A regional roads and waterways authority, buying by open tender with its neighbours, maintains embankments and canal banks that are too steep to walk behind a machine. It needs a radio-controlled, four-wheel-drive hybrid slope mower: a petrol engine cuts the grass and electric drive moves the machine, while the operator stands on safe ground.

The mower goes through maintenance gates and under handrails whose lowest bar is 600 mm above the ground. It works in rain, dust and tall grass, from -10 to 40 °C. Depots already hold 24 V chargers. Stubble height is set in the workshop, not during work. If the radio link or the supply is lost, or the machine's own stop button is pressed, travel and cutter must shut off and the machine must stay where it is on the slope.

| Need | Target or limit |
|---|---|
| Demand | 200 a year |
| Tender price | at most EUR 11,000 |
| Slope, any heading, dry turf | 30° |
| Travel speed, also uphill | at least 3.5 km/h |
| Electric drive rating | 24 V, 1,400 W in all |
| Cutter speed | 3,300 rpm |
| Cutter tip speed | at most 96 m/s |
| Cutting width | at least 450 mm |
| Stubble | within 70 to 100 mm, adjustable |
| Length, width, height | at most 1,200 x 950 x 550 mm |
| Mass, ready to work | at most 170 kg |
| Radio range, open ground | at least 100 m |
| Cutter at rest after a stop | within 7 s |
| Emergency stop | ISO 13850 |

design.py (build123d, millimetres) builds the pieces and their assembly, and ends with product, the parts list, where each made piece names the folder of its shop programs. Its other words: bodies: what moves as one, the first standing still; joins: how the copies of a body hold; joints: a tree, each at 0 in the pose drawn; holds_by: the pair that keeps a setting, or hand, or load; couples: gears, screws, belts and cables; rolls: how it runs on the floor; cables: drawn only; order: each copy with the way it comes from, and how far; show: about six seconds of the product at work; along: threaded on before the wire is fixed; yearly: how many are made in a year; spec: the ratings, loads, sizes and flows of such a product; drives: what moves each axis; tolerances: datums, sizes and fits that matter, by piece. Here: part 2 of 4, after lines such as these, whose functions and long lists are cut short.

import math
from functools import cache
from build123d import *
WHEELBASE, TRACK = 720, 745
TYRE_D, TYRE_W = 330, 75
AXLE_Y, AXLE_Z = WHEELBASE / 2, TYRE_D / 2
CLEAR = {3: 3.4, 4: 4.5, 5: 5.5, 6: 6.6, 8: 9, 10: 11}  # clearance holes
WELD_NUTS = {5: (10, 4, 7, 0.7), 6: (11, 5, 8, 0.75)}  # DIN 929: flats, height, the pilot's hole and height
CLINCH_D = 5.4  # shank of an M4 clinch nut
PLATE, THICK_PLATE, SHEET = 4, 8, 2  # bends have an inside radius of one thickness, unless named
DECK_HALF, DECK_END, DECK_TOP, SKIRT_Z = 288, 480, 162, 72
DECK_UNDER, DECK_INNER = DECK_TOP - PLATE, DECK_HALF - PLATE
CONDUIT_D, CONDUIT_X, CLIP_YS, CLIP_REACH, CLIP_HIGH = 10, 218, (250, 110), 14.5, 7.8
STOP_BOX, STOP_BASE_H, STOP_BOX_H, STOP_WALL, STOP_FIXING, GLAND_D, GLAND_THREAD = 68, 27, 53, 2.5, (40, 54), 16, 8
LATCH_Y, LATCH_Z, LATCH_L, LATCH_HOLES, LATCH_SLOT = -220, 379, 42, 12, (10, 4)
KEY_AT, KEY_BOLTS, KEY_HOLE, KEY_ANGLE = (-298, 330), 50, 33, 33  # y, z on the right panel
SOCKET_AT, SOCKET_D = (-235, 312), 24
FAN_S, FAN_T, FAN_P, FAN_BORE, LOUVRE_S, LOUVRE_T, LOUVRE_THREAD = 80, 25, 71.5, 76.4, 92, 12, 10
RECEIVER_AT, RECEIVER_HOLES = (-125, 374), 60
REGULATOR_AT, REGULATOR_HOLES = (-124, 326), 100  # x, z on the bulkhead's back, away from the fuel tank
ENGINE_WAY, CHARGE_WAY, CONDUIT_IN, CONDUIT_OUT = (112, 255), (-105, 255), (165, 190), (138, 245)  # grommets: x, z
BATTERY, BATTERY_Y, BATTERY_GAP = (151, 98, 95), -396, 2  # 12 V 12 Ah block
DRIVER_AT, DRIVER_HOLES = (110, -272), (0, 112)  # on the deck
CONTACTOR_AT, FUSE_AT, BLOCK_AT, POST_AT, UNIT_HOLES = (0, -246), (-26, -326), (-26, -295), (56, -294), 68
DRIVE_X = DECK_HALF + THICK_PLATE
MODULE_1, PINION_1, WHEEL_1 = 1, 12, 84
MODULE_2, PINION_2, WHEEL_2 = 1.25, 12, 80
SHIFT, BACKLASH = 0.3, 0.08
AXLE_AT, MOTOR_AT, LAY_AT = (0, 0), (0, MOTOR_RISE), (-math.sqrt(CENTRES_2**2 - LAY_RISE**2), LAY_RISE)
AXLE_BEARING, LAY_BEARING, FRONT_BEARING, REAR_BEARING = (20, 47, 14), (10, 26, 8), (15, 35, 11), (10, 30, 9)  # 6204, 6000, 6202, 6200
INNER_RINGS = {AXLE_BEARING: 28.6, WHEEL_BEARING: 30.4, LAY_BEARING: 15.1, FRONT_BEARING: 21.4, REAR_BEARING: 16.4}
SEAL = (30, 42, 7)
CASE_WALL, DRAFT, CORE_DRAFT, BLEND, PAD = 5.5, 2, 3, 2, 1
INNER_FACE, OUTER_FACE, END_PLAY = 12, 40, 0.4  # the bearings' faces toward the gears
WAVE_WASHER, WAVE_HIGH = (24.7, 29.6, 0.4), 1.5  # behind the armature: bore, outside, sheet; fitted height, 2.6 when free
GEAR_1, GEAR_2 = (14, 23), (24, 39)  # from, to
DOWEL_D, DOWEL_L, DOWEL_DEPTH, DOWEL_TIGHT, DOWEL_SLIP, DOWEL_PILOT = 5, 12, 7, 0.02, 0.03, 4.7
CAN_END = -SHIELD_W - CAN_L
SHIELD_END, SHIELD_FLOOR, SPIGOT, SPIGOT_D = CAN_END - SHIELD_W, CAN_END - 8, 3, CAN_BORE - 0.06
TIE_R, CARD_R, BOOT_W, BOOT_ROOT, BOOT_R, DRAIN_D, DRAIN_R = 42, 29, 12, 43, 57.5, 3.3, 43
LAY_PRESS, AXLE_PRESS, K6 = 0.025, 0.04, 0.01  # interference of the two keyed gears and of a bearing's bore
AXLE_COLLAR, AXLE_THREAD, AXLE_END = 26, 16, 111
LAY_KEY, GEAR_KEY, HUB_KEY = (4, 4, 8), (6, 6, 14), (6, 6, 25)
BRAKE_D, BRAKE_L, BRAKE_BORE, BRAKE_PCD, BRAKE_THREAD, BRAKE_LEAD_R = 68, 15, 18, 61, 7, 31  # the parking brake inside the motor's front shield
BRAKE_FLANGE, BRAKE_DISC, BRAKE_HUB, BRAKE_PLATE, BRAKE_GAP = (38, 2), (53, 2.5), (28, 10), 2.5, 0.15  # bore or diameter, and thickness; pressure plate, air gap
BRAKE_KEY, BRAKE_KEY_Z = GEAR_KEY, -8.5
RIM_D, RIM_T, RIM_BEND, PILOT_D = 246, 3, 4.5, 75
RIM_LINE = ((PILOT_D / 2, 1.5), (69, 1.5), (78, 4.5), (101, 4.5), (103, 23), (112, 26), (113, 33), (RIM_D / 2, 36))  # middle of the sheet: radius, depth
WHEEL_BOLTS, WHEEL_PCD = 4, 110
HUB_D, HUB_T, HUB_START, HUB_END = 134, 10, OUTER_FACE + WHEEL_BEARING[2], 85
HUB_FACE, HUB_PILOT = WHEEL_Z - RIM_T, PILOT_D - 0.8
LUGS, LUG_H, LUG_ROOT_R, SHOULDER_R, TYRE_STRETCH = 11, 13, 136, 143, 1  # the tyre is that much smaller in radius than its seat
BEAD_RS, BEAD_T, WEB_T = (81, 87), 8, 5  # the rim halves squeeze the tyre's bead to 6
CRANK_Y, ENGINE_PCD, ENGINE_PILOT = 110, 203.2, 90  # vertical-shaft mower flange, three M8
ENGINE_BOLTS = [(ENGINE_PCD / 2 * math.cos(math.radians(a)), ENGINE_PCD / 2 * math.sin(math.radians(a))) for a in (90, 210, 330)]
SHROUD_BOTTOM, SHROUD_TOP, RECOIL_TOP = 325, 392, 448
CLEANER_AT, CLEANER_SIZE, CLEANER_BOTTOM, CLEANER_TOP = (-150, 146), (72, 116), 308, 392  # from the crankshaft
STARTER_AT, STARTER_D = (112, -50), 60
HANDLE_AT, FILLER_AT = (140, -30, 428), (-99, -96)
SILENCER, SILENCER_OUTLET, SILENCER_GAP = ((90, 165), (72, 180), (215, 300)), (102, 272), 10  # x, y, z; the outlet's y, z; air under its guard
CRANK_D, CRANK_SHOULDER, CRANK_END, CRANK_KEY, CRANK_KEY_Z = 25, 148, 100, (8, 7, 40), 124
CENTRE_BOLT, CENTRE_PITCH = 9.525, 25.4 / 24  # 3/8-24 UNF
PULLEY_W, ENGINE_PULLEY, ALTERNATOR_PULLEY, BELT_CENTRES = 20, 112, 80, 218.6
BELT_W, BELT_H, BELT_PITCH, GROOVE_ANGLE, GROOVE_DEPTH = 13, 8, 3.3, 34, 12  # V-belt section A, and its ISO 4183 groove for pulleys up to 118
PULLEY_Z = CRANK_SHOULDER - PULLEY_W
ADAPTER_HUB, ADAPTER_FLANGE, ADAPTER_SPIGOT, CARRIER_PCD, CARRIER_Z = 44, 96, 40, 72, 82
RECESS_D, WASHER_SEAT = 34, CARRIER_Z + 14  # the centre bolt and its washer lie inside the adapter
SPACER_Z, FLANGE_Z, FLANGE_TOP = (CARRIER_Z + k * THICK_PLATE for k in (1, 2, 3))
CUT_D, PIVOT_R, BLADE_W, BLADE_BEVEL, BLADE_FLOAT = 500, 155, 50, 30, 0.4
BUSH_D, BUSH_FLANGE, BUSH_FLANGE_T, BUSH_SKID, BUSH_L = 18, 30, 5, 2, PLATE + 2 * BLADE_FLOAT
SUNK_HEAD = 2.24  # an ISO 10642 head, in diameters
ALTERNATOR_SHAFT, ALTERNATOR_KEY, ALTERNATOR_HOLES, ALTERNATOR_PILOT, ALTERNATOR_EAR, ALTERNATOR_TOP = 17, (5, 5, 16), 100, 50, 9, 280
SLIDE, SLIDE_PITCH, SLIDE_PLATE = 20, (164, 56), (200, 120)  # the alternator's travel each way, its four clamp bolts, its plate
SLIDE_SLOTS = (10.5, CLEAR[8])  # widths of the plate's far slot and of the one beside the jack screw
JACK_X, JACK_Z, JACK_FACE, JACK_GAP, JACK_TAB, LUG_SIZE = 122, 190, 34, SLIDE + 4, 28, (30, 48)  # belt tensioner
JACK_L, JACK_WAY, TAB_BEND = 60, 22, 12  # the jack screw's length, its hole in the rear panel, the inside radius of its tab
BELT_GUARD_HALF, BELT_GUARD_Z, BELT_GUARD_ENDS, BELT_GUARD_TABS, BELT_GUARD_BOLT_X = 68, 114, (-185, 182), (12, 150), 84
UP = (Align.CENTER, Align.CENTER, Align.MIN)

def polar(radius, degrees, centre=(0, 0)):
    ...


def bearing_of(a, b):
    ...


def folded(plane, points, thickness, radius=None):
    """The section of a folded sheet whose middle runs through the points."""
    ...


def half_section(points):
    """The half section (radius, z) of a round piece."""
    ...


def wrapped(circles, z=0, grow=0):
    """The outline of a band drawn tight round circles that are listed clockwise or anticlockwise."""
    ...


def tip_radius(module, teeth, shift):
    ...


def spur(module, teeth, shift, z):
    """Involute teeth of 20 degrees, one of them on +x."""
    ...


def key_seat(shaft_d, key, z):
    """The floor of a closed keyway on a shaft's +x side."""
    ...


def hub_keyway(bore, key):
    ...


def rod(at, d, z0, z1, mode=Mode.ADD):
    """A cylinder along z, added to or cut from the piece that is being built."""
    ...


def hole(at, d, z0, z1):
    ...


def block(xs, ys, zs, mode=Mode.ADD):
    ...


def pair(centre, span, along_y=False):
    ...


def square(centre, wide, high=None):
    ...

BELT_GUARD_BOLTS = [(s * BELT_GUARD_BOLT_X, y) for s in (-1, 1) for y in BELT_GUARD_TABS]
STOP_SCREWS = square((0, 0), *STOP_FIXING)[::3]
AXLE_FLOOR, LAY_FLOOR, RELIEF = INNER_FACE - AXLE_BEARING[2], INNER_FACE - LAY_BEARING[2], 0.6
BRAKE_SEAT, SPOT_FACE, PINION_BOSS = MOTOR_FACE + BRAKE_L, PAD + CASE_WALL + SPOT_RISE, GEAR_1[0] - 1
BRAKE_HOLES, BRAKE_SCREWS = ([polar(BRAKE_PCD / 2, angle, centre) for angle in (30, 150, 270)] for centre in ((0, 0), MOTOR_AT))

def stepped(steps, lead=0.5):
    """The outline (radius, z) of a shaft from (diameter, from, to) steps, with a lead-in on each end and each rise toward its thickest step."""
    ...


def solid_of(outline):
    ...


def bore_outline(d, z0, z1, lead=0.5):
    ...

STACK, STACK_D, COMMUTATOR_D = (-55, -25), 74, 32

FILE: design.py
def make_armature():
    with BuildPart() as armature:
        with BuildSketch(Plane.XY.offset(STACK[0])):
            Circle(STACK_D / 2)
            with PolarLocations(STACK_D / 2, 16):
                Rectangle(10, 2.5, mode=Mode.SUBTRACT)
        extrude(amount=STACK[1] - STACK[0])
        rod((0, 0), REAR_BEARING[0] + K6, SHIELD_FLOOR - REAR_BEARING[2] + 0.5, SHIELD_FLOOR)
        rod((0, 0), 14, SHIELD_FLOOR, GEAR_1[0] - 3)
        rod((0, 0), BRAKE_BORE - 0.02, STACK[1], BRAKE_SEAT)
        chamfer(armature.edges(Select.LAST).filter_by(GeomType.CIRCLE).group_by(Axis.Z)[-1].sort_by(SortBy.RADIUS)[-1], 0.3)
        extrude(key_seat(BRAKE_BORE, BRAKE_KEY, BRAKE_KEY_Z), 5, mode=Mode.SUBTRACT)
        rod((0, 0), FRONT_BEARING[0] + K6, BRAKE_SEAT, BRAKE_SEAT + FRONT_BEARING[2])
        tip, end = tip_radius(MODULE_1, PINION_1, SHIFT), GEAR_1[1] + 1.5
        extrude(spur(MODULE_1, PINION_1, SHIFT, GEAR_1[0] - 3), end - GEAR_1[0] + 3, dir=(0, 0, 1))
        revolve(half_section([(tip - 1.5, end), (tip + 1, end - 2.5), (tip + 1, end)]), Axis.Z, mode=Mode.SUBTRACT)  # the teeth's ends lead into the mesh
    return armature.part


def make_armature_winding():
    """End turns and commutator."""
    with BuildPart() as winding:
        rod((0, 0), 62, STACK[0] - 8, STACK[0])
        rod((0, 0), 62, STACK[1], STACK[1] + 8)
        fillet([e for e in winding.edges().filter_by(GeomType.CIRCLE) if not STACK[0] - 1 < e.center().Z < STACK[1] + 1], 6)
        rod((0, 0), COMMUTATOR_D, SHIELD_FLOOR + 2.5, STACK[0])
        hole((0, 0), 14, SHIELD_FLOOR, STACK[0])
        hole((0, 0), 18, STACK[1], 0)
        with Locations((0, 0, STACK[0])):
            with PolarLocations(STACK_D / 2 - 3.5, 16):
                with Locations((0, 0, -2)):
                    Box(3, 2.5, STACK[1] - STACK[0] + 4, align=UP)
        for z in (STACK[0], STACK[1] + 2):
            with BuildSketch(Plane.XY.offset(z)):
                Circle(STACK_D / 2 - 2)
                Circle(20, mode=Mode.SUBTRACT)
            extrude(amount=-2)
    return winding.part


def make_brush_card():
    with BuildPart() as card:
        rod((0, 0), 76, SHIELD_FLOOR, SHIELD_FLOOR + 2)
        with Locations((0, 0, SHIELD_FLOOR)):
            with PolarLocations(25, 4, 45):
                Box(20, 11, 12, align=UP)
        hole((0, 0), COMMUTATOR_D + 0.1, SHIELD_FLOOR, CAN_END + 5)
        block((0.2 - BOOT_W / 2, BOOT_W / 2 - 0.2), (35, BOOT_ROOT), (SHIELD_FLOOR, CAN_END - 0.1))
        for at in pair((0, 0), 2 * CARD_R):
            hole(at, CLEAR[4], SHIELD_FLOOR, SHIELD_FLOOR + 2)
    return card.part


def make_lead_boot():
    """A tenth larger each way than the notch that it seals."""
    wide, high = 1.1 * BOOT_W, 1.1 * (CAN_END - SHIELD_FLOOR)
    with BuildPart() as boot:
        with Locations((0, BOOT_ROOT, (CAN_END + SHIELD_FLOOR) / 2)):
            Box(wide, BOOT_R - BOOT_ROOT, high, align=(Align.CENTER, Align.MIN, Align.CENTER))
        rod((0, BOOT_R), BOOT_W + 1.6, SHIELD_END + 2, CAN_END + 1)
    return boot.part


def make_parking_brake_body():
    """Steel flange, pressure plate and coil in a closed rim. The flange seats on z = 0, and its bore clears the bearing.
    Drawn without current: the springs, which are left off, press plate, disc and flange together."""
    plate = -BRAKE_FLANGE[1] - BRAKE_DISC[1]
    with BuildPart() as body:
        rod((0, 0), BRAKE_D, -BRAKE_L, 0)
        chamfer(body.edges().filter_by(GeomType.CIRCLE), 0.3)
        hole((0, 0), BRAKE_HUB[0] + 1, -BRAKE_L, 0)
        hole((0, 0), BRAKE_FLANGE[0], plate, 0)
        hole((0, 0), BRAKE_DISC[0] + 2, plate, -BRAKE_FLANGE[1])
        hole((0, 0), BRAKE_DISC[0] + 2, plate - BRAKE_PLATE - BRAKE_GAP, plate - BRAKE_PLATE)
        for at in BRAKE_HOLES:
            hole(at, 3, -BRAKE_THREAD, 0)
    return body.part


def make_parking_brake_rotor():
    """The lined disc, whose hub floats along the armature's key."""
    with BuildPart() as rotor:
        for d, thick in (BRAKE_DISC, BRAKE_HUB):
            rod((0, 0), d, -BRAKE_FLANGE[1] - thick, -BRAKE_FLANGE[1])
        revolve(half_section(solid_of(bore_outline(BRAKE_BORE, -BRAKE_FLANGE[1] - BRAKE_HUB[1], -BRAKE_FLANGE[1]))), Axis.Z, mode=Mode.SUBTRACT)
        extrude(hub_keyway(BRAKE_BORE, BRAKE_KEY), -BRAKE_L, mode=Mode.SUBTRACT)
    return rotor.part


# ================================================================ wheel
HUB_INBOARD = [(SEAL[0] / 2 - 0.6, HUB_START), (SEAL[0] / 2, HUB_START + 1.2), (SEAL[0] / 2, HUB_FACE - HUB_T - 1), (SEAL[0] / 2 + 1, HUB_FACE - HUB_T),
               (HUB_D / 2 - 1, HUB_FACE - HUB_T), (HUB_D / 2, HUB_FACE - HUB_T + 1)]
HUB_OUTBOARD = [(HUB_D / 2, HUB_FACE - 0.5), (HUB_D / 2 - 0.5, HUB_FACE), (HUB_PILOT / 2, HUB_FACE), (HUB_PILOT / 2, HUB_END - 1), (HUB_PILOT / 2 - 1, HUB_END)]


def make_hub():
    with BuildPart() as hub:
        revolve(half_section(HUB_INBOARD + HUB_OUTBOARD + bore_outline(AXLE_BEARING[0], HUB_START, HUB_END)[::-1]), Axis.Z)
        extrude(hub_keyway(AXLE_BEARING[0], HUB_KEY), HUB_END, mode=Mode.SUBTRACT)
        with PolarLocations(WHEEL_PCD / 2, WHEEL_BOLTS):
            Cylinder(10 / 2, HUB_END, align=UP, mode=Mode.SUBTRACT)
    return hub.part


def make_axle_washer():
    """Closes the hub's keyway and spreads the nut's load: tightened to 120 N m, it holds the rated torque by friction alone."""
    return make_ring(AXLE_THREAD + 0.5, 32, PLATE)


def make_rim_half():
    """Two of these, back to back, clamp the tyre's bead with about 6 kN, which holds twice the peak torque when wet."""
    with BuildPart() as rim:
        revolve(folded(Plane.XZ, RIM_LINE, RIM_T, RIM_BEND), Axis.Z)
        with PolarLocations(WHEEL_PCD / 2, WHEEL_BOLTS):
            Cylinder(CLEAR[10] / 2, RIM_T, align=UP, mode=Mode.SUBTRACT)
    return rim.part


def make_tyre():
    r, crown, half = TYRE_D / 2, TYRE_D / 2 - LUG_H, TYRE_W / 2
    seat = [(radius - TYRE_STRETCH, depth) for radius, depth in RIM_LINE]
    with BuildSketch(Plane.XZ) as carcass:
        with BuildLine():
            Polyline((SHOULDER_R, half), (RIM_D / 2 + 4, half), (seat[-1][0], half - 2.5), *seat[:3:-1], (seat[3][0] + 1, 0))
            ThreePointArc((SHOULDER_R, half), (crown - 2.5, half / 2), (crown, 0))
            Line((crown, 0), (seat[3][0] + 1, 0))
        make_face()
        add(folded(Plane.XY, seat, RIM_T, RIM_BEND), mode=Mode.SUBTRACT)
        with Locations((BEAD_RS[0], 0)):  # bead and web, between the rim halves
            Rectangle(BEAD_RS[1] - BEAD_RS[0], BEAD_T / 2, align=Align.MIN)
            Rectangle(seat[4][0] - BEAD_RS[0], WEB_T / 2, align=Align.MIN)
        mirror(about=Plane.XZ)
    with BuildPart() as lug:  # runs in from the shoulder and curves toward the middle of the tread
        with BuildSketch(Plane.YZ.offset(LUG_ROOT_R - 4)):
            with BuildLine():
                Polyline((2, half + 4), (26, half + 4), (26, 26))
                ThreePointArc((26, 26), (17, 9), (0, -4))
                Polyline((0, -4), (-20, -9), (-23, 3))
                ThreePointArc((-23, 3), (-6, 14), (2, 29))
                Line((2, 29), (2, half + 4))
            make_face()
        extrude(amount=r - LUG_ROOT_R + 6, dir=(1, 0, 0), taper=5)
        with BuildSketch(Plane.XZ):  # its top rounds down to the sidewall, and its end is flush with that
            with BuildLine():
                Polyline((r - 11, half), (LUG_ROOT_R, half), (LUG_ROOT_R, -12), (r, -12), (r, 8))
                TangentArc((r, 8), (r - 11, half), tangent=(0, 1))
            make_face()
        revolve(axis=Axis.Z, mode=Mode.INTERSECT)
    with BuildPart() as tyre:
        revolve(carcass.sketch, Axis.Z)
        with PolarLocations(0, LUGS):
            add(lug.part)
        with PolarLocations(0, LUGS, 180 / LUGS):
            add(lug.part.mirror(Plane.XY))
    return tyre.part


# ================================================================ cutter and belt drive
def groove_outline(pitch_d):
    top, slope, middle = pitch_d / 2 + BELT_PITCH, math.tan(math.radians(GROOVE_ANGLE / 2)), PULLEY_W / 2
    floor = BELT_W / 2 - GROOVE_DEPTH * slope
    return [(top, middle - BELT_W / 2), (top - GROOVE_DEPTH, middle - floor), (top - GROOVE_DEPTH, middle + floor), (top, middle + BELT_W / 2)]


def pulley_rim(pitch_d):
    return stepped([(pitch_d + 2 * BELT_PITCH, 0, PULLEY_W)])


def pulley(pitch_d, bore, key):
    rim = pulley_rim(pitch_d)
    with BuildPart() as sheave:
        revolve(half_section(rim[:2] + groove_outline(pitch_d) + rim[2:] + bore_outline(bore, 0, PULLEY_W)[::-1]), Axis.Z)
        extrude(hub_keyway(bore, key), PULLEY_W, mode=Mode.SUBTRACT)
    return sheave.part


def make_engine_pulley():
    return pulley(ENGINE_PULLEY, CRANK_D, CRANK_KEY)


def make_alternator_pulley():
    return pulley(ALTERNATOR_PULLEY, ALTERNATOR_SHAFT, ALTERNATOR_KEY)


ADAPTER_STEPS = ((ADAPTER_SPIGOT - 0.4, CARRIER_Z, FLANGE_Z), (ADAPTER_FLANGE, FLANGE_Z, FLANGE_TOP), (ADAPTER_HUB, FLANGE_TOP, PULLEY_Z))
ADAPTER_BORE = [*bore_outline(RECESS_D, CARRIER_Z, WASHER_SEAT)[:2], (RECESS_D / 2, WASHER_SEAT), *bore_outline(CRANK_D, WASHER_SEAT, PULLEY_Z)]
CARRIER_BOLTS = [polar(CARRIER_PCD / 2, 45 + 90 * k) for k in range(4)]


def make_blade_adapter():
    with BuildPart() as adapter:
        revolve(half_section(stepped(ADAPTER_STEPS, 1) + ADAPTER_BORE[::-1]), Axis.Z)
        extrude(hub_keyway(CRANK_D, CRANK_KEY), PULLEY_Z, mode=Mode.SUBTRACT)
        for at in CARRIER_BOLTS:
            hole(at, 8, FLANGE_Z, FLANGE_TOP)
    return adapter.part


def make_height_spacer():
    """Between adapter and carrier it gives a cut of 78 mm; under the carrier, 86 mm."""
    with BuildPart() as spacer:
        with BuildSketch():
            Circle(ADAPTER_FLANGE / 2 + 2)
            Circle(ADAPTER_SPIGOT / 2, mode=Mode.SUBTRACT)
            with Locations(*CARRIER_BOLTS):
                Circle(CLEAR[8] / 2, mode=Mode.SUBTRACT)
        extrude(amount=THICK_PLATE)
    return spacer.part


def make_blade_carrier():
    middle, end = ((0, 0), ADAPTER_FLANGE / 2 + 4), BLADE_W / 2 - 3
    with BuildPart() as carrier:
        with BuildSketch():
            for at in pair((0, 0), 2 * PIVOT_R):
                add(wrapped([middle, (at, end)]))
            Circle(ADAPTER_SPIGOT / 2, mode=Mode.SUBTRACT)
            with Locations(*CARRIER_BOLTS):
                Circle(CLEAR[8] / 2, mode=Mode.SUBTRACT)
            with Locations(*pair((0, 0), 2 * PIVOT_R)):
                Circle(10 / 2, mode=Mode.SUBTRACT)
        extrude(amount=THICK_PLATE)
    return carrier.part


def blade_blank():
    with BuildPart() as blank:
        with BuildSketch():
            with Locations((CUT_D / 4, 0)):
                SlotCenterToCenter(CUT_D / 2, BLADE_W)
            with Locations((-PIVOT_R, 0)):
                Circle(CUT_D / 2, mode=Mode.INTERSECT)
            Circle(BUSH_D / 2 + 0.2, mode=Mode.SUBTRACT)
        extrude(amount=PLATE)
    return blank.part


def make_blade():
    """Swings right round about its origin; its leading edge, toward -y, is ground."""
    with BuildPart() as blade:
        add(blade_blank())
        with BuildSketch(Plane.YZ):
            Polygon((-BLADE_W / 2, 0), (PLATE / math.tan(math.radians(BLADE_BEVEL)) - BLADE_W / 2, PLATE), (-BLADE_W / 2, PLATE), align=None)
        extrude(amount=CUT_D / 2, both=True, mode=Mode.SUBTRACT)
    return blade.part


BUSH_STEPS, BUSH_BORE = ((BUSH_FLANGE, -BUSH_L - BUSH_FLANGE_T, -BUSH_L), (BUSH_D, -BUSH_L, 0)), 10.2
BUSH_END = BUSH_STEPS[0][1]
BUSH_OUTSIDE = [(BUSH_FLANGE / 2 - BUSH_SKID, BUSH_END), (BUSH_FLANGE / 2, BUSH_END + BUSH_SKID), *stepped(BUSH_STEPS, 0.3)[2:]]
BUSH_SINK = [(10 * SUNK_HEAD / 2, BUSH_END), (BUSH_BORE / 2, BUSH_END + (10 * SUNK_HEAD - BUSH_BORE) / 2)]


def make_blade_bush():
    """Its chamfered flange shields the sunk screw head, and ends above the skirts' edge."""
    with BuildPart() as bush:
        revolve(half_section([*BUSH_OUTSIDE, (BUSH_BORE / 2, 0), *BUSH_SINK[::-1]]), Axis.Z)
    return bush.part


def make_crank_washer():
    return make_ring(10, RECESS_D - 1, THICK_PLATE)


def make_alternator_plate():
    """The jack screw pushes on its upturned tab. Only the slot beside the tab guides it, so that it can't wedge; the far one is wider and only clamps."""
    t, arm = THICK_PLATE, JACK_X + JACK_TAB / 2
    with BuildPart() as plate:
        with BuildSketch():
            RectangleRounded(*SLIDE_PLATE, 10)
            with Locations((arm / 2, -14)):
                RectangleRounded(arm, 36, 4)
            Circle(ALTERNATOR_PILOT / 2 + 0.2, mode=Mode.SUBTRACT)
            with Locations(*square((0, 0), ALTERNATOR_HOLES)):
                Circle(6 / 2, mode=Mode.SUBTRACT)
            for at, wide in zip(pair((0, 0), SLIDE_PITCH[0]), SLIDE_SLOTS):
                with Locations(at):
                    SlotOverall(SLIDE_PITCH[1] + 2 * SLIDE + CLEAR[8], wide, rotation=90, mode=Mode.SUBTRACT)
        extrude(amount=t)
        extrude(folded(Plane.YZ.offset(JACK_X), [(0, t / 2), (JACK_FACE - t / 2, t / 2), (JACK_FACE - t / 2, LUG_SIZE[1])], t, TAB_BEND + t / 2), JACK_TAB / 2, both=True)
    return plate.part


def make_belt_guard():
    t, (front, rear) = SHEET, BELT_GUARD_ENDS
    floor, side, top = BELT_GUARD_Z + t / 2, BELT_GUARD_HALF - t / 2, DECK_UNDER - t / 2
    with BuildPart() as guard:
        ends = [(front + t / 2, top - t), (front + t / 2, floor), (rear - t / 2, floor), (rear - t / 2, top - t)]
        extrude(folded(Plane.YZ, ends, t), BELT_GUARD_HALF - 2.5 * t, both=True)
        walls = folded(Plane.XZ.offset(-front - 2.5 * t), [(-side, top - 2 * t), (-side, floor), (side, floor), (side, top - 2 * t)], t)
        extrude(walls, rear - front - 5 * t, dir=(0, 1, 0))
        for x, y in BELT_GUARD_BOLTS:
            s = math.copysign(1, x)
            extrude(folded(Plane.XZ.offset(-y), [(s * side, top - 4 * t), (s * side, top), (x + s * 11, top)], t), 13, both=True)
            hole((x, y), CLEAR[6] + 0.9, DECK_UNDER - t, DECK_UNDER)
        hole((0, CRANK_Y), ADAPTER_HUB + 6, BELT_GUARD_Z, BELT_GUARD_Z + t)
    return guard.part


def make_v_belt():
    """About the crankshaft, with the alternator toward -y. Its flanks have all round the angle that they take on the pulleys."""
    low = BELT_W / 2 - BELT_H * math.tan(math.radians(GROOVE_ANGLE / 2))
    pitch_line = wrapped([((0, 0), ENGINE_PULLEY / 2), ((0, -BELT_CENTRES), ALTERNATOR_PULLEY / 2)]).wire()
    start = pitch_line.edges().filter_by(GeomType.LINE)[0]
    outward = (start % 0).cross(Vector(0, 0, 1))
    outward *= math.copysign(1, outward.X * (start @ 0).X)
    with BuildPart() as belt:
        with BuildSketch(Plane(start @ 0, outward, start % 0)):
            Polygon((BELT_PITCH, -BELT_W / 2), (BELT_PITCH, BELT_W / 2), (BELT_PITCH - BELT_H, low), (BELT_PITCH - BELT_H, -low), align=None)
        sweep(path=pitch_line)
    return belt.part


MAGNET_D, MAGNETS = 56, (190, 245)  # the rotor's drum: across; from, to


def make_alternator():
    base = DECK_TOP + THICK_PLATE
    with BuildPart() as alternator:
        with BuildSketch(Plane.XY.offset(base)):
            RectangleRounded(ALTERNATOR_HOLES + 18, ALTERNATOR_HOLES + 18, 9)
            with Locations(*square((0, 0), ALTERNATOR_HOLES)):
                Circle(CLEAR[6] / 2, mode=Mode.SUBTRACT)
        extrude(amount=ALTERNATOR_EAR)
        with BuildSketch(Plane.XY.offset(base + ALTERNATOR_EAR)):
            Circle(58)
            with PolarLocations(58, 24):
                Rectangle(12, 8, mode=Mode.SUBTRACT)  # cooling fins
        extrude(amount=ALTERNATOR_TOP - base - ALTERNATOR_EAR - 10)
        rod((0, 0), 100, ALTERNATOR_TOP - 10, ALTERNATOR_TOP)
        rod((0, 0), ALTERNATOR_PILOT, DECK_UNDER, base)
        block((-46, -30), (-14, 14), (ALTERNATOR_TOP, ALTERNATOR_TOP + 8))  # three-pole socket
        hole((0, 0), 24.1, DECK_UNDER, ALTERNATOR_TOP - 20)
        hole((0, 0), MAGNET_D + 1.5, MAGNETS[0] - 0.1, MAGNETS[1] + 0.1)
    return alternator.part


def make_alternator_rotor():
    with BuildPart() as rotor:
        rod((0, 0), 24, CRANK_SHOULDER, ALTERNATOR_TOP - 21)
        rod((0, 0), MAGNET_D, *MAGNETS)
        rod((0, 0), ALTERNATOR_SHAFT - 0.02, PULLEY_Z + 1, CRANK_SHOULDER)
        extrude(key_seat(ALTERNATOR_SHAFT, ALTERNATOR_KEY, PULLEY_Z + PULLEY_W / 2 + 0.5), 4, mode=Mode.SUBTRACT)
        hole((0, 0), 8, PULLEY_Z, PULLEY_Z + 18)
    return rotor.part


# ================================================================ engine, bought: about the crankshaft, its cylinder toward +y
CYLINDER_Z, CYLINDER_END, CARBURETTOR_AT, MAGNETO_AT = 258, 205, (-148, 128), (92, 0, 290)
RECOIL_RS, WINDOWS, WINDOW_ARC, WINDOW_GRID, WINDOW_ZS, GRILLE_BAR = (104, 80), 6, 42, 4, (405, 441), 2


def make_engine_block():
    with BuildPart() as engine:
        rod((0, 0), ENGINE_PILOT, DECK_UNDER - 4, DECK_TOP)
        with BuildSketch(Plane.XY.offset(DECK_TOP)):  # sump with its three feet
            Circle(76)
            for at in ENGINE_BOLTS:
                add(wrapped([((0, 0), 40), (at, 14)]))
        extrude(amount=26)
        with BuildSketch(Plane.XY.offset(DECK_TOP + 26)):  # crankcase, ribbed
            Circle(84)
            with Locations((0, 40)):
                RectangleRounded(150, 90, 20)
            with PolarLocations(84, 7, 140, 110, endpoint=True):
                Rectangle(10, 5)
        extrude(amount=SHROUD_BOTTOM - DECK_TOP - 26)
        rod((0, 0), 182, DECK_TOP + 52, DECK_TOP + 62)
        with BuildSketch(Plane.XZ.offset(-80)):
            with Locations((0, CYLINDER_Z)):
                RectangleRounded(88, 88, 20)
        extrude(amount=80 - CYLINDER_END)
        with BuildSketch(*(Plane.XZ.offset(-y) for y in range(92, 190, 11))):  # cooling fins
            with Locations((0, CYLINDER_Z)):
                RectangleRounded(124, 116, 14)
        extrude(amount=-4)
        with BuildSketch(Plane.XZ.offset(-CYLINDER_END)):  # valve cover
            with Locations((0, CYLINDER_Z)):
                RectangleRounded(80, 92, 18)
        extrude(amount=-20, taper=12)
        with BuildSketch(Plane.YZ):  # inlet and exhaust ports
            with Locations((CARBURETTOR_AT[1] + 12, CYLINDER_Z + 12)):
                Circle(19)
        extrude(amount=90, both=True)
        block((80, MAGNETO_AT[0]), (MAGNETO_AT[1] - 8, MAGNETO_AT[1] + 8), (MAGNETO_AT[2] - 6, MAGNETO_AT[2] + 6))  # stop terminal and earth
        hole((0, 0), 32.1, DECK_UNDER - 4, SHROUD_BOTTOM - 5)
        for at in ENGINE_BOLTS:
            hole(at, 8, DECK_TOP, DECK_TOP + 24)
    return engine.part


def make_crankshaft():
    with BuildPart() as crank:
        rod((0, 0), 32, CRANK_SHOULDER, SHROUD_BOTTOM - 5.2)
        rod((0, 0), CRANK_D - 0.02, CRANK_END, CRANK_SHOULDER)
        chamfer(crank.edges().group_by(Axis.Z)[0], 1)
        extrude(key_seat(CRANK_D, CRANK_KEY, CRANK_KEY_Z), 5, mode=Mode.SUBTRACT)
        hole((0, 0), CENTRE_BOLT, CRANK_END, CRANK_END + 35)
    return crank.part


def shroud_outline(z, grow=0):
    return wrapped([((0, 0), 116), ((50, 125), 50), ((-50, 125), 50)], z, grow)


def make_engine_shroud():
    with BuildPart() as shroud:
        extrude(shroud_outline(SHROUD_BOTTOM), SHROUD_TOP - SHROUD_BOTTOM, dir=(0, 0, 1))
        fillet(shroud.edges().group_by(Axis.Z)[-1], 14)
        extrude(shroud_outline(SHROUD_BOTTOM, 2), 8, dir=(0, 0, 1))  # bead round its lower edge
        for y, z in ((38, 364), (96, 338)):  # screw heads
            add(hexagon(10, 12).moved(facing((-104, y, z), (0, 1, 0), (-1, 0, 0))))
    return shroud.part


def make_fuel_tank():
    """1.2 litres, wrapped round the front of the shroud, with its filler cap."""
    with BuildPart() as tank:
        with BuildSketch(Plane.XY.offset(SHROUD_BOTTOM - 20)):
            with Locations((10, -82)):
                RectangleRounded(300, 96, 34)
        extrude(amount=SHROUD_TOP - SHROUD_BOTTOM + 18)
        fillet(tank.edges().group_by(Axis.Z)[-1], 14)
        with BuildSketch(Plane.XY.offset(SHROUD_TOP - 2)):
            with Locations(FILLER_AT):
                Circle(28)
                with PolarLocations(33, 6, 25):
                    Circle(9, mode=Mode.SUBTRACT)
        extrude(amount=14)
        with Locations((*FILLER_AT, SHROUD_TOP + 12)):
            Cone(23, 18, 3, align=UP)
        extrude(shroud_outline(SHROUD_BOTTOM - 20), SHROUD_TOP - SHROUD_BOTTOM + 20, dir=(0, 0, 1), mode=Mode.SUBTRACT)
        extrude(shroud_outline(SHROUD_BOTTOM, 2), 8, dir=(0, 0, 1), mode=Mode.SUBTRACT)
    return tank.part


def make_recoil_starter():
    base, top, (wide, narrow), (low, high) = SHROUD_TOP, RECOIL_TOP, RECOIL_RS, WINDOW_ZS
    column, row = WINDOW_ARC / WINDOW_GRID, (high - low) / WINDOW_GRID
    with BuildPart() as opening:  # one of the grille's
        with BuildSketch(Plane.XZ.rotated((0, 0, (GRILLE_BAR - column) / 3))):
            with Locations((narrow - 5, GRILLE_BAR / 2)):
                Rectangle(wide - narrow + 10, row - GRILLE_BAR, align=Align.MIN)
        revolve(axis=Axis.Z, revolution_arc=column - 0.6 * GRILLE_BAR)
    with BuildPart() as recoil:
        with BuildSketch(Plane.XZ) as cover:  # a cone on a flange, with a raised ring round its slotted top
            Polygon((0, top - 3), (0, top - 6), (narrow - 2, top - 6), (wide - 3, base + 5), (wide - 3, base), (wide + 5, base), (wide + 5, base + 4), (wide, base + 6),
                    (narrow - 2, top), (narrow - 12, top), (narrow - 14, top - 3), align=None)
            fillet(cover.vertices().sort_by_distance((narrow - 2, top))[0], 4)
        revolve(axis=Axis.Z)
        with Locations(*(Location((0, 0, low + k * row), (0, 0, 360 * window / WINDOWS)) for k in range(WINDOW_GRID) for window in range(WINDOWS))):
            with PolarLocations(0, WINDOW_GRID, (column - WINDOW_ARC) / 2, WINDOW_ARC):
                add(opening.part, mode=Mode.SUBTRACT)
        with BuildSketch(Plane.XY.offset(top)):
            with PolarLocations(48, 30):
                SlotOverall(28, 4.5)
        extrude(amount=-7, mode=Mode.SUBTRACT)
        for angle in (30, 150, 270):  # its three nuts, sunk into the ribs between the windows
            hole(polar(wide - 3, angle), 15, base + 4, top)
            rod(polar(wide - 4, angle), 15, base, base + 4)
            add(hexagon(10, 6, base + 4).moved(Pos(*polar(wide - 3, angle))))
        rod((0, 0), 58, top - 3, top - 1)  # badge
        rod((0, 0), 140, base, top - 12)  # rope reel
        rod((0, 0), 30, top - 12, top - 6)
        with BuildSketch(Plane.YZ.offset(70)):  # rope guide
            with Locations(HANDLE_AT[1:]):
                Circle(11)
        extrude(amount=30)
    return recoil.part


def make_pull_handle():
    x, y, z = HANDLE_AT
    with BuildPart() as handle:
        with BuildSketch(Plane.XZ.offset(-y)) as grip:
            Polygon((x - 14, SHROUD_TOP + 4), (x + 6, SHROUD_TOP + 4), (x + 13, z + 10), (x + 13, z + 50), (x - 6, z + 50), (x - 13, z + 12), align=None)
            fillet(grip.vertices(), 4)
        extrude(amount=9, both=True)
        with BuildSketch(Plane.YZ.offset(100)):
            with Locations((y, z)):
                Circle(7.5)
        extrude(amount=x - 105)
    return handle.part


def make_air_cleaner():
    with BuildPart() as cleaner:
        with BuildSketch(Plane.XY.offset(CLEANER_BOTTOM)):
            with Locations(CLEANER_AT):
                RectangleRounded(*CLEANER_SIZE, 22)
        extrude(amount=CLEANER_TOP - CLEANER_BOTTOM)
        fillet(cleaner.edges().group_by(Axis.Z)[-1], 13)
        with BuildSketch(Plane.XY.offset(CLEANER_BOTTOM)):  # the lid's rim
            with Locations(CLEANER_AT):
                RectangleRounded(CLEANER_SIZE[0] + 6, CLEANER_SIZE[1] + 6, 25)
        extrude(amount=11)
        with BuildSketch(Plane.XY.offset(CLEANER_TOP)):  # its knob
            with Locations(CLEANER_AT):
                Circle(19)
                with PolarLocations(23, 6):
                    Circle(7, mode=Mode.SUBTRACT)
        extrude(amount=15)
        with BuildSketch(Plane.XY.offset(CLEANER_BOTTOM)):  # elbow
            with Locations((CLEANER_AT[0] - 2, CLEANER_AT[1] + 22)):
                RectangleRounded(50, 48, 12)
        extrude(amount=-48)
        fillet(cleaner.edges().group_by(Axis.Z)[0], 8)
        with BuildSketch(Plane.XY.offset(CLEANER_BOTTOM)):  # intake housing
            with Locations(CARBURETTOR_AT):
                RectangleRounded(52, 60, 14)
        extrude(amount=-54)
        for along in (-12, 30):  # the nuts that hold it to the carburettor
            add(hexagon(10, 9).moved(facing((CARBURETTOR_AT[0] - 24, CARBURETTOR_AT[1] + along, CLEANER_BOTTOM - 36), (0, 1, 0), (-1, 0, 0))))
    return cleaner.part


def make_carburettor():
    """Float bowl and inlet flange."""
    x, y = CARBURETTOR_AT
    floor = CLEANER_BOTTOM - 54
    with BuildPart() as carburettor:
        rod(CARBURETTOR_AT, 42, floor - 20, floor)
        fillet(carburettor.edges().group_by(Axis.Z)[0], 9)
        rod(CARBURETTOR_AT, 11, floor - 29, floor - 20)
        block((x, x + 32), (y - 8, y + 8), (floor - 6, floor))
        block((x + 26, -90), (y - 14, y + 17), (floor - 4, floor + 40))
    return carburettor.part

def make_governor_bracket():
    """With the throttle and choke levers' posts, the link between them, the governor's arm and spring, and two screw heads."""
    x, y = CARBURETTOR_AT
    floor = CLEANER_BOTTOM - 54
    with BuildPart() as bracket:
        block((x + 26, x + 29), (y - 62, y - 14), (floor - 22, floor + 32))
        block((x + 26, -92), (y - 100, y - 30), (floor + 32, floor + 35))
        for along in (45, 88):
            rod((x + 42, y - along), 14, floor + 35, floor + 52)
        block((x + 39, x + 45), (y - 92, y - 41), (floor + 52, floor + 54))
        block((x + 26, x + 29), (y - 96, y - 86), (floor - 38, floor + 32))
        with BuildSketch(Plane.XZ.offset(88 - y)):
            with Locations((x + 27.5, floor - 8)):
                Circle(4)
        extrude(amount=-28)
        for along, z in ((48, floor + 16), (91, floor - 31)):
            add(hexagon(8, 4).moved(facing((x + 26, y - along, z), (0, 1, 0), (-1, 0, 0))))
    return bracket.part


def make_silencer():
    with BuildPart() as silencer:
        block(*SILENCER)
        fillet(silencer.edges(), 14)
        with BuildSketch(Plane.YZ.offset(SILENCER[0][1])):  # the outlet blows sideways, over the conduit and ahead of the wheel
            with Locations(SILENCER_OUTLET):
                Circle(10)
                Circle(8.5, mode=Mode.SUBTRACT)
        extrude(amount=SILENCER_GAP + 6)
    return silencer.part


def make_silencer_guard():
    """A slotted cage on two spacers, between the silencer and a hand, the shroud or the conduit."""
    ((inner, outer), (front, rear), (low, high)), gap, t = SILENCER, SILENCER_GAP, 1
    middle = (front + rear) / 2
    with BuildPart() as guard:
        block((inner, outer + gap + t), (front - gap - t, rear + gap + t), (low, high + gap + t))
        fillet(guard.edges().filter_by(lambda edge: edge.center().X > inner + 1 and edge.center().Z > low + 1), 12)
        offset(amount=-t, openings=[guard.faces().sort_by(axis)[0] for axis in (Axis.X, Axis.Z)])
        with BuildSketch(Plane.YZ.offset(outer)):
            with Locations((middle, low + 22)):
                with GridLocations(12, 0, 8, 1):
                    SlotOverall(30, 6, rotation=90)
            with Locations(SILENCER_OUTLET):
                Circle(14)
        extrude(amount=2 * gap, mode=Mode.SUBTRACT)
        with BuildSketch(Plane.YZ.offset(outer)):
            with Locations(*pair((middle + 20, SILENCER_OUTLET[1]), 26)):
                Circle(5)
        extrude(amount=gap)
    return guard.part


def make_starter_motor():
    x, y = STARTER_AT
    with BuildPart() as starter:
        rod(STARTER_AT, STARTER_D, 205, SHROUD_BOTTOM - 20)
        block((x - 16, x + 16), (y - STARTER_D / 2 - 8, y), (ENGINE_WAY[1] - 14, ENGINE_WAY[1] + 14))  # solenoid with the terminals
        block((60, x), (y, y + 24), (270, 290))
        hole((0, 0), 168, 260, 300)
    return starter.part


# ================================================================ electrical units, bought: each stands on z = 0
TERMINAL_X, TERMINAL_Y, TERMINAL_H = BATTERY[0] / 2 - 14, 35, 6
STRIP_X, STRIP_PITCH, STRIP_TOP = 28, 11, 24
CONTACTOR_STUDS, CONTACTOR_TOP, FUSE_STUDS, FUSE_TOP, POST_TOP, FOOT_T = 28, 66, 30, 32, 48, 4
POST_STUDS, RELAY_H, RELAY_PITCH = 28, 30, 22
BLOCK_TABS, BLOCK_TOP = (36, 16), 22
KEY_DEPTH, KEY_STUDS, SOCKET_DEPTH, STOP_DEPTH, REGULATOR_H, REGULATOR_W, OUTPUT_H = 42, 20, 26, 47, 36, 72, 25


def make_battery():
    with BuildPart() as battery:
        Box(*BATTERY, align=UP)
        fillet(battery.edges().filter_by(Axis.Z) + battery.edges().group_by(Axis.Z)[-1], 3)
        for at in pair((TERMINAL_X, 0), 2 * TERMINAL_Y, True):
            rod(at, 12, BATTERY[2], BATTERY[2] + TERMINAL_H)
    return battery.part


def make_motor_driver():
    with BuildPart() as driver:
        with BuildSketch():
            RectangleRounded(76, DRIVER_HOLES[1] + 14, 4)
            with Locations(*pair((0, 0), DRIVER_HOLES[1], True)):
                Circle(CLEAR[5] / 2, mode=Mode.SUBTRACT)
        extrude(amount=FOOT_T)
        for s in (-1, 1):  # heat sinks
            block((-38, 38), (s * 36, s * 39), (FOOT_T, 26))
            with Locations((0, s * 42, FOOT_T)):
                with GridLocations(8, 0, 10, 1):
                    Box(2.5, 8, 22, align=UP)
        block((-37, 37), (-36, 36), (FOOT_T, 10))
        block((STRIP_X - 8, STRIP_X + 8), (-3 * STRIP_PITCH, 3 * STRIP_PITCH), (10, STRIP_TOP))  # motor, battery and motor terminals
        block((-STRIP_X - 5, 5 - STRIP_X), (-12, 12), (10, STRIP_TOP))  # signal socket
        for at in pair((0, 0), 40, True):
            rod(at, 18, 10, 32)
    return driver.part


def footed(width, screw=5):
    with BuildSketch() as foot:
        SlotOverall(UNIT_HOLES + width, width)
        with Locations(*pair((0, 0), UNIT_HOLES)):
            Circle(CLEAR[screw] / 2, mode=Mode.SUBTRACT)
    return foot.sketch


def make_brake_relay():
    """One changeover relay for each motor of a side: at rest it parts the motor from the driver and shorts it."""
    with BuildPart() as relay:
        extrude(footed(16, 4), FOOT_T)
        with BuildSketch():
            RectangleRounded(50, 48, 4)
        extrude(amount=RELAY_H - 4)
        for x, y in square((0, 0), RELAY_PITCH):  # two-pole sockets, from the driver and to the motors
            block((x - 7, x + 7), (y - 9, y + 9), (0, RELAY_H))
    return relay.part


def make_contactor():
    with BuildPart() as contactor:
        extrude(footed(20), FOOT_T)
        rod((0, 0), 48, 0, CONTACTOR_TOP - 14)
        for at in pair((0, 0), CONTACTOR_STUDS, True):
            rod(at, 8, CONTACTOR_TOP - 14, CONTACTOR_TOP)
        block((-8, 8), (-32, -20), (24, 36))  # coil socket
    return contactor.part


def make_fuse_holder():
    with BuildPart() as holder:
        extrude(footed(18), FOOT_T)
        block((-24, 24), (-11, 11), (0, FUSE_TOP - 16))
        block((-7, 7), (-6, 6), (FUSE_TOP - 16, FUSE_TOP - 9))
        for at in pair((0, 0), FUSE_STUDS):
            rod(at, 6, FUSE_TOP - 16, FUSE_TOP)
    return holder.part


def make_fuse_block():
    with BuildPart() as holder:
        extrude(footed(18), FOOT_T)
        block((-24, 24), (-15, 15), (0, BLOCK_TOP - 8))
        for _, y in pair((0, 0), BLOCK_TABS[1], True):  # the two blade fuses
            block((-9.5, 9.5), (y - 2.5, y + 2.5), (0, BLOCK_TOP))
        for x, y in square((0, 0), *BLOCK_TABS):  # sleeved tabs
            block((x - 2, x + 2), (y - 4, y + 4), (0, BLOCK_TOP))
    return holder.part


def make_minus_post():
    with BuildPart() as post:
        extrude(footed(18), FOOT_T)
        with BuildSketch():
            SlotCenterToCenter(POST_STUDS, 22)
        extrude(amount=POST_TOP - 22, taper=DRAFT)
        for at in pair((0, 0), POST_STUDS):  # linked studs, for three and four lugs
            rod(at, 8, 0, POST_TOP)
    return post.part


def make_regulator():
    with BuildPart() as regulator:
        with BuildSketch():
            RectangleRounded(REGULATOR_HOLES + 16, REGULATOR_W, 6)
            with Locations(*pair((0, 0), REGULATOR_HOLES)):
                Circle(CLEAR[5] / 2, mode=Mode.SUBTRACT)
        extrude(amount=FOOT_T)
        Box(80, REGULATOR_W, 14, align=UP)
        with GridLocations(7.7, 0, 11, 1):
            Box(2.5, REGULATOR_W, REGULATOR_H, align=UP)
        block((-16, 16), (11, 25), (14, REGULATOR_H))  # input socket, on its face
        with Locations((REGULATOR_AT[0] - CHARGE_WAY[0], -REGULATOR_W / 2, 14)):  # output socket, on its lower edge
            Box(24, 14, 2 * (OUTPUT_H - 14), align=(Align.CENTER, Align.MIN, Align.MIN))
    return regulator.part


def make_receiver():
    with BuildPart() as receiver:
        with BuildSketch():
            SlotOverall(RECEIVER_HOLES + 14, 14)
            with Locations(*pair((0, 0), RECEIVER_HOLES)):
                Circle(CLEAR[4] / 2, mode=Mode.SUBTRACT)
        extrude(amount=FOOT_T)
        Box(47, 26, 15, align=UP)
    return receiver.part


def make_aerial():
    with BuildPart() as aerial:
        rod((0, 0), 11, 0, 14)
        rod((0, 0), 8, 14, 50)
        fillet(aerial.edges().group_by(Axis.Z)[-1], 3)
        rod((0, 0), 6, -12, 0)
    return aerial.part


def make_isolator():
    with BuildPart() as isolator:
        with BuildSketch():
            for at in pair((0, 0), KEY_BOLTS):
                add(wrapped([((0, 0), 20), (at, 8)]))
            with Locations(*pair((0, 0), KEY_BOLTS)):
                Circle(CLEAR[5] / 2, mode=Mode.SUBTRACT)
        extrude(amount=FOOT_T + 1)
        rod((0, 0), 25, 0, 30)
        rod((0, 0), KEY_HOLE - 1, 14 - KEY_DEPTH, 0)
        for at in pair((0, 0), KEY_STUDS):
            rod(at, 8, -KEY_DEPTH, 14 - KEY_DEPTH)
        rod((0, 0), 18, 30, 32.5)
        rod((0, 0), 21, 32.5, 34.5)  # bead for the collar
        hole((0, 0), 12.1, 4, 38)
        hole((0, 0), 18.4, 9.9, 14.1)  # race of the key's bayonet
    return isolator.part


def make_isolator_collar():
    with BuildPart() as collar:
        rod((0, 0), 36, 30, 37)
        fillet(collar.edges().filter_by(GeomType.CIRCLE), 2)
        hole((0, 0), 12.4, 30, 37)
        hole((0, 0), 18, 30, 32.5)
        hole((0, 0), 21, 32.5, 34.5)
    return collar.part


def make_isolator_key():
    with BuildPart() as key:
        rod((0, 0), 12, 4, 54)
        rod((0, 0), 18, 10, 14)
        with BuildSketch(Plane.XY.offset(50)) as flag:
            Polygon((-28, 8), (-28, -6), (8, -8), (10, -26), (28, -20), (28, 8), align=None)
            fillet(flag.vertices(), 5)
        extrude(amount=11)
    return key.part


def make_charging_socket():
    with BuildPart() as socket:
        rod((0, 0), 46, 28, 40)  # screw cap
        fillet(socket.edges().filter_by(GeomType.CIRCLE), 4)
        rod((0, 0), 30, 0, 28)
        rod((0, 0), 34, 0, 3)
        rod((0, 0), SOCKET_D, -SOCKET_DEPTH, 0)
        rod((0, 0), 6, 40, 41.5)
    return socket.part


def make_panel_nut(d, flats, high):
    with BuildPart() as nut:
        with BuildSketch():
            RegularPolygon(flats / 2, 6, major_radius=False)
            Circle(d / 2, mode=Mode.SUBTRACT)
        extrude(amount=high)
    return nut.part


def make_stop_box():
    """With a tapped entry at each end."""
    with BuildPart() as box:
        with BuildSketch():
            RectangleRounded(STOP_BOX, STOP_BOX, 5)
        extrude(amount=STOP_BASE_H)
        offset(amount=-STOP_WALL, openings=box.faces().sort_by(Axis.Z)[-1])
        for s in (-1, 1):
            block((-11, 11), (s * STOP_BOX / 2, s * (STOP_BOX / 2 - GLAND_THREAD)), (0, STOP_BASE_H - 2))
        with Locations(Location((0, 0, STOP_BASE_H / 2), (90, 0, 0))):
            Cylinder(GLAND_D / 2, STOP_BOX, mode=Mode.SUBTRACT)
        for at in STOP_SCREWS:
            hole(at, CLEAR[4], 0, STOP_WALL)
    return box.part


def make_stop_lid():
    """Its top is z = 0."""
    with BuildPart() as lid:
        with BuildSketch():
            RectangleRounded(STOP_BOX, STOP_BOX, 5)
        extrude(amount=STOP_BASE_H - STOP_BOX_H)
        offset(amount=-STOP_WALL, openings=lid.faces().sort_by(Axis.Z)[0])
        fillet(lid.edges().group_by(Axis.Z)[-1], 2)
        hole((0, 0), 22.3, -STOP_WALL, 0)
        for at in square((0, 0), STOP_BOX - 13):  # its sunk screws
            hole(at, 6, -1.5, 0)
    return lid.part


def make_stop_body():
    with BuildPart() as body:
        rod((0, 0), 29.5, 0, 11)
        fillet(body.edges().group_by(Axis.Z)[-1], 1.2)
        rod((0, 0), 22, -13, 0)
        hole((0, 0), 18.3, 5.2, 11)
    return body.part


def make_stop_head():
    with BuildPart() as head:
        rod((0, 0), 40, 20, 39)
        fillet(head.edges().group_by(Axis.Z)[-1], 9.5)
        fillet(head.edges().group_by(Axis.Z)[0], 1.5)
        rod((0, 0), 18, 10.2, 30)
    return head.part


def make_stop_nut():
    with BuildPart() as ring:
        with BuildSketch(Plane.XY.offset(-STOP_WALL)):
            Circle(29 / 2)
            with PolarLocations(29 / 2, 12):
                Circle(1.45, mode=Mode.SUBTRACT)
            Circle(22 / 2, mode=Mode.SUBTRACT)
        extrude(amount=-6)
    return ring.part


def make_stop_contacts():
    with BuildPart() as contacts:
        block((-14.75, 14.75), (-14.75, 14.75), (-19, -13))
        for x in (-5, 5):
            block((x - 4.85, x + 4.85), (-19, 19), (-STOP_DEPTH, -19))
    return contacts.part


def make_fan_frame():
    with BuildPart() as frame:
        with BuildSketch():
            RectangleRounded(FAN_S, FAN_S, 3.5)
            Circle(FAN_BORE / 2, mode=Mode.SUBTRACT)
            with Locations(*square((0, 0), FAN_P)):
                Circle(4.3 / 2, mode=Mode.SUBTRACT)
        extrude(amount=FAN_T)
        with BuildSketch():
            Circle(17.5)
            Rectangle(FAN_S - 1, 4)
            Rectangle(4, FAN_S - 1)
        extrude(amount=3)
        rod((0, 0), 8, 3, 18)
    return frame.part


def make_fan_rotor():
    with BuildPart() as rotor:
        rod((0, 0), 35, 3.4, FAN_T - 0.5)
        with PolarLocations(26, 7):
            with Locations((0, 0, 14)):
                Box(21, 18, 1.2, rotation=(45, 0, 0))
        rod((0, 0), FAN_BORE - 2, 0, FAN_T, Mode.INTERSECT)
        hole((0, 0), 8.1, 3, 18.1)
    return rotor.part


def make_louvre():
    """Its slats fall outward. The filter mat behind them is left off."""
    with BuildPart() as louvre:
        with Locations((0, 0, LOUVRE_T / 2)):
            with GridLocations(0, 11, 1, 7):
                Box(LOUVRE_S - 8, 1.5, 14, rotation=(45, 0, 0))
        with BuildSketch():
            RectangleRounded(LOUVRE_S, LOUVRE_S, 6)
            Circle(FAN_BORE / 2, mode=Mode.SUBTRACT)
        extrude(amount=LOUVRE_T)
        for at in square((0, 0), FAN_P):  # brass inserts
            hole(at, 4, 0, LOUVRE_THREAD)
    return louvre.part


def make_latch():
    """Drawn shut, its hook bearing at y = 0."""
    with BuildPart() as latch:
        with BuildSketch():
            with Locations((0, -LATCH_L / 2 - 7)):
                RectangleRounded(22, LATCH_L - 2, 4)
            with Locations(*pair((0, -LATCH_L), LATCH_HOLES)):
                Circle(CLEAR[4] / 2, mode=Mode.SUBTRACT)
        extrude(amount=2)
        with BuildSketch(Plane.YZ):  # lever
            Polygon((-9, 2), (-35, 2), (-35, 7), (-18, 12), (-9, 10), align=None)
        extrude(amount=7.5, both=True)
        with BuildSketch(Plane.YZ):  # hook
            Polygon((-12, 4), (0, 4), (0, 0.7), (2, 0.7), (2, 6), (-12, 6), align=None)
        extrude(amount=4, both=True)
    return latch.part


# ================================================================ standard parts
FLANGE_HEADS = {5: (8, 5.4, 11.8, 1), 6: (10, 6.6, 14.2, 1.1), 8: (13, 8.1, 18, 1.2), 10: (15, 9.2, 22.3, 1.5)}  # DIN 6921: flats, height, flange, its edge


def hexagon(flats, high, z=0):
    """A hexagon head with its top corners taken off."""
    with BuildPart() as head:
        with BuildSketch(Plane.XY.offset(z)):
            RegularPolygon(flats / 2, 6, major_radius=False)
        extrude(amount=high)
        with Locations((0, 0, z)):
            Cone(0.475 * flats + 1.732 * high, 0.475 * flats, high, align=UP, mode=Mode.INTERSECT)
    return head.part


def shank(d, length):
    return half_section([(0, 0), (0, -length), (d / 2 - 0.6, -length), (d / 2, 0.6 - length), (d / 2, 0)])


def flange(d):
    flats, _, across, edge = FLANGE_HEADS[d]
    return half_section([(0, 0), (across / 2, 0), (across / 2, edge), (flats / 2 - 0.2, edge + 0.22 * (across - flats)), (0, edge + 0.22 * (across - flats))])


@cache
def make_flange_bolt(d, length):
    with BuildPart() as bolt:
        add(hexagon(*FLANGE_HEADS[d][:2]))
        revolve(flange(d), Axis.Z)
        revolve(shank(d, length), Axis.Z)
    return bolt.part


@cache
def make_flange_nut(d):
    with BuildPart() as nut:
        add(hexagon(FLANGE_HEADS[d][0], d))
        revolve(flange(d), Axis.Z)
        hole((0, 0), d, 0, d)
    return nut.part


def make_hex_bolt(d, length, flats, high):
    with BuildPart() as bolt:
        add(hexagon(flats, high))
        revolve(shank(d, length), Axis.Z)
    return bolt.part


def make_nut(d, flats, high, collar=0):
    """ISO 4032, or with a collar ISO 7040."""
    with BuildPart() as nut:
        add(hexagon(flats, high))
        if collar:
            with Locations((0, 0, high)):
                Cone(0.47 * flats, 0.4 * flats, collar, align=UP)
        hole((0, 0), d, 0, high + collar)
    return nut.part


def make_weld_nut(d):
    flats, high, pilot, pilot_high = WELD_NUTS[d]
    with BuildPart() as nut:
        add(hexagon(flats, high))
        rod((0, 0), pilot - 0.05, -pilot_high, 0)
        hole((0, 0), d, -pilot_high, high)
    return nut.part


def make_clinch_nut():
    with BuildPart() as nut:
        rod((0, 0), 7.9, 0, 2)
        rod((0, 0), CLINCH_D, -0.9, 0)
        hole((0, 0), 4, -0.9, 2)
    return nut.part


def make_screw(d, length, head, high, domed=False):
    """ISO 4762, or domed ISO 7045 and ISO 7380."""
    with BuildPart() as screw:
        crown = [(head / 2, 0.4 * high), (0.42 * head, 0.72 * high), (0.3 * head, high)] if domed else [(head / 2, 0.9 * high), (0.45 * head, high)]
        revolve(half_section([(0, 0), (head / 2, 0), *crown, (0, high)]), Axis.Z)
        revolve(shank(d, length), Axis.Z)
        with BuildSketch(Plane.XY.offset(high)):
            RegularPolygon((0.3 if domed else 0.4) * d, 6, major_radius=False)
        extrude(amount=-0.55 * high, mode=Mode.SUBTRACT)
    return screw.part


def make_sunk_screw(d, length):
    """ISO 10642."""
    r = SUNK_HEAD * d / 2
    with BuildPart() as screw:
        revolve(half_section([(0, 0), (0, d / 2 - r), (d / 2, d / 2 - r), (r, 0)]), Axis.Z)
        revolve(shank(d, length), Axis.Z)
        with BuildSketch():
            RegularPolygon(0.3 * d, 6, major_radius=False)
        extrude(amount=-0.36 * d, mode=Mode.SUBTRACT)
    return screw.part


def make_wave_washer():
    (bore, outside, t), turns = WAVE_WASHER, range(0, 360, 10)
    wave = lambda d: Edge.make_spline([(*polar(d / 2, a), (WAVE_HIGH - t) * (1 + math.cos(math.radians(3 * a))) / 2) for a in turns], periodic=True)
    with BuildPart() as washer:
        extrude(Face.make_surface_from_curves(wave(bore), wave(outside)), t, dir=(0, 0, 1))
    return washer.part


def make_gland():
    r = GLAND_D / 2
    with BuildPart() as gland:
        add(hexagon(19, 3.5))
        revolve(half_section(solid_of([(r, -GLAND_THREAD), (r, 3.5), (7.6, 3.5), (7.6, 5.5), (10.6, 5.5), (10.6, 19), (7.6, 25)])), Axis.Z)
        hole((0, 0), 10, -GLAND_THREAD, 25)
    return gland.part


def make_ring(bore, outside, high):
    with BuildPart() as ring:
        rod((0, 0), outside, 0, high)
        hole((0, 0), bore, 0, high)
    return ring.part


def make_inner_ring(bearing):
    bore, outside, wide = bearing[0], INNER_RINGS[bearing] / 2, bearing[2]
    with BuildPart() as ring:
        revolve(half_section([*bore_outline(bore, 0, wide, 0.4), (outside, wide), (outside, 0)]), Axis.Z)
    return ring.part


def make_outer_ring(bearing):
    """With the balls, cage and seals."""
    inside, (_, outside, wide) = INNER_RINGS[bearing] / 2 + 0.05, bearing
    race = outside / 2 - 0.16 * (outside - bearing[0])
    with BuildPart() as ring:
        revolve(half_section([(inside, 0.3), (race, 0.3), (race, 0), (outside / 2 - 0.3, 0), (outside / 2, 0.3), (outside / 2, wide - 0.3),
                              (outside / 2 - 0.3, wide), (race, wide), (race, wide - 0.3), (inside, wide - 0.3)]), Axis.Z)
    return ring.part


def make_shaft_seal():
    """Its open side faces -z."""
    r, outer, w = SEAL[0] / 2, SEAL[1] / 2, SEAL[2]
    with BuildPart() as seal:
        revolve(half_section([(outer, 0), (outer, w - 0.5), (outer - 0.5, w), (r + 0.4, w), (r, w - 0.5), (r + 1.2, w - 2), (r, 2), (r + 1.5, 0.5),
                              (r + 2.4, 0.5), (r + 2.4, w - 2), (outer - 1.6, w - 2), (outer - 1.6, 0)]), Axis.Z)
    return seal.part


def make_key(key, form="A"):
    """DIN 6885, round-ended (A) or square-ended (B), along x, on its keyway's floor."""
    with BuildPart() as bar:
        with BuildSketch():
            {"A": SlotOverall, "B": Rectangle}[form](key[2], key[0])
        extrude(amount=key[1])
        chamfer(bar.edges().filter_by(Axis.Z, reverse=True), 0.3 if key[0] > 4 else 0.2)
    return bar.part


def make_dowel():
    with BuildPart() as dowel:
        rod((0, 0), DOWEL_D, 0, DOWEL_L)
        chamfer(dowel.edges().filter_by(GeomType.CIRCLE), 0.5)
    return dowel.part


def make_grommet(size):
    """The panel lies from z = 0 to -2."""
    (seat, bore, across), lip = size, 2
    with BuildPart() as grommet:
        rod((0, 0), across, 0, lip)
        rod((0, 0), across, -SHEET - lip, -SHEET)
        fillet(grommet.edges(), 0.4 * lip)
        rod((0, 0), seat, -SHEET, 0)
        hole((0, 0), bore, -SHEET - lip, lip)
        fillet(grommet.edges().filter_by(GeomType.CIRCLE).filter_by(lambda edge: abs(edge.radius - bore / 2) < 0.01), 0.2 * lip)
    return grommet.part


CLIP_BAND, CLIP_LINER, CLIP_LEGS = (15, 1), 1.8, 2.2  # the band's width and thickness; rubber under it; both legs together


def make_clip_band():
    """The conduit runs along y; the screw is toward +x."""
    (wide, t), end = CLIP_BAND, 22
    loop, bend, upper = CLIP_HIGH - t / 2, 2 * t, CLIP_LEGS - t / 2
    fall = math.degrees(math.asin((CLIP_HIGH - upper - bend) / (loop + bend)))
    heel = polar(loop + bend, fall)[0]
    with BuildPart() as band:
        with BuildSketch(Plane.XZ):
            with BuildLine():
                Line((end, t / 2), (0, t / 2))
                CenterArc((0, CLIP_HIGH), loop, -90, -270 - fall)
                CenterArc((heel, upper + bend), bend, 180 - fall, 90 + fall)
                Line((heel, upper), (end, upper))
            trace(line_width=t)
        extrude(amount=wide / 2, both=True)
        hole((CLIP_REACH, 0), 6.4, 0, CLIP_LEGS)
        fillet(band.edges().filter_by(Axis.Z).group_by(Axis.X)[-1], 6)
    return band.part


def make_clip_liner():
    wide, t = CLIP_BAND
    with BuildPart() as liner:
        with BuildSketch(Plane.YZ) as channel:
            with Locations((0, (t + CLIP_LINER - 0.8) / 2)):
                Rectangle(wide + 2.4, t + CLIP_LINER + 0.8)
            with Locations((0, t / 2)):
                Rectangle(wide + 0.1, t + 0.1, mode=Mode.SUBTRACT)
            with Locations((0, -0.5)):
                Rectangle(wide - 4, 1.2, mode=Mode.SUBTRACT)
        extrude(amount=5.65)
        revolve(channel.sketch, Axis((0, 0, CLIP_HIGH), (0, 1, 0)), 284)
        split(bisect_by=Plane.XY)
    return liner.part


# ================================================================ where things sit
def facing(origin, x_dir, z_dir):
    return Plane(origin, x_dir, z_dir).location


def meshed(teeth, angle, at, other_teeth, other_at):
    """The angle at which a gear meshes with one that stands at that angle."""
    between = bearing_of(at, other_at)
    return (between + 180 - (180 - teeth * (between - angle)) / other_teeth) % (360 / other_teeth)


# name, side, y, angle of a wheel bolt, angle of a tyre lug
CORNERS = (("front right", -1, -AXLE_Y, 61, 0), ("rear right", -1, AXLE_Y, 47, -4), ("front left", 1, -AXLE_Y, 20, 9), ("rear left", 1, AXLE_Y, 45, 0))
GEARBOXES = [facing((side * DRIVE_X, y, AXLE_Z), (0, side, 0), (side, 0, 0)) for _, side, y, _, _ in CORNERS]
WHEEL_ANGLES = [corner[3] for corner in CORNERS]
LAY_ANGLES = [meshed(WHEEL_2, angle, AXLE_AT, PINION_2, LAY_AT) for angle in WHEEL_ANGLES]
MOTORS = [box * Pos(*MOTOR_AT) for box in GEARBOXES]
WHEELS = [box * Rot(Z=angle) for box, angle in zip(GEARBOXES, WHEEL_ANGLES)]
LAYSHAFTS = [box * Pos(*LAY_AT) * Rot(Z=angle) for box, angle in zip(GEARBOXES, LAY_ANGLES)]
ARMATURES = [motor * Rot(Z=meshed(WHEEL_1, angle, LAY_AT, PINION_1, MOTOR_AT)) for motor, angle in zip(MOTORS, LAY_ANGLES)]
TYRES = [facing((side * TRACK / 2, y, AXLE_Z), (0, -1, 0), (-1, 0, 0)) * Rot(Z=lug - 5) for _, side, y, _, lug in CORNERS]
WHEEL_STUDS = [wheel * Pos(*polar(WHEEL_PCD / 2, 360 * k / WHEEL_BOLTS)) for wheel in WHEELS for k in range(WHEEL_BOLTS)]
AXLE_BEARINGS, WHEEL_BEARINGS = ([box * Pos(Z=z) for box in GEARBOXES] for z in (AXLE_FLOOR, OUTER_FACE))
LAY_BEARINGS = [box * Pos(*LAY_AT, z) for box in GEARBOXES for z in (LAY_FLOOR, OUTER_FACE)]
FRONT_BEARINGS = [motor * Pos(Z=BRAKE_SEAT) for motor in MOTORS]
REAR_BEARINGS = [motor * Pos(Z=SHIELD_FLOOR - REAR_BEARING[2]) for motor in MOTORS]
FLIP = Rot(X=180)
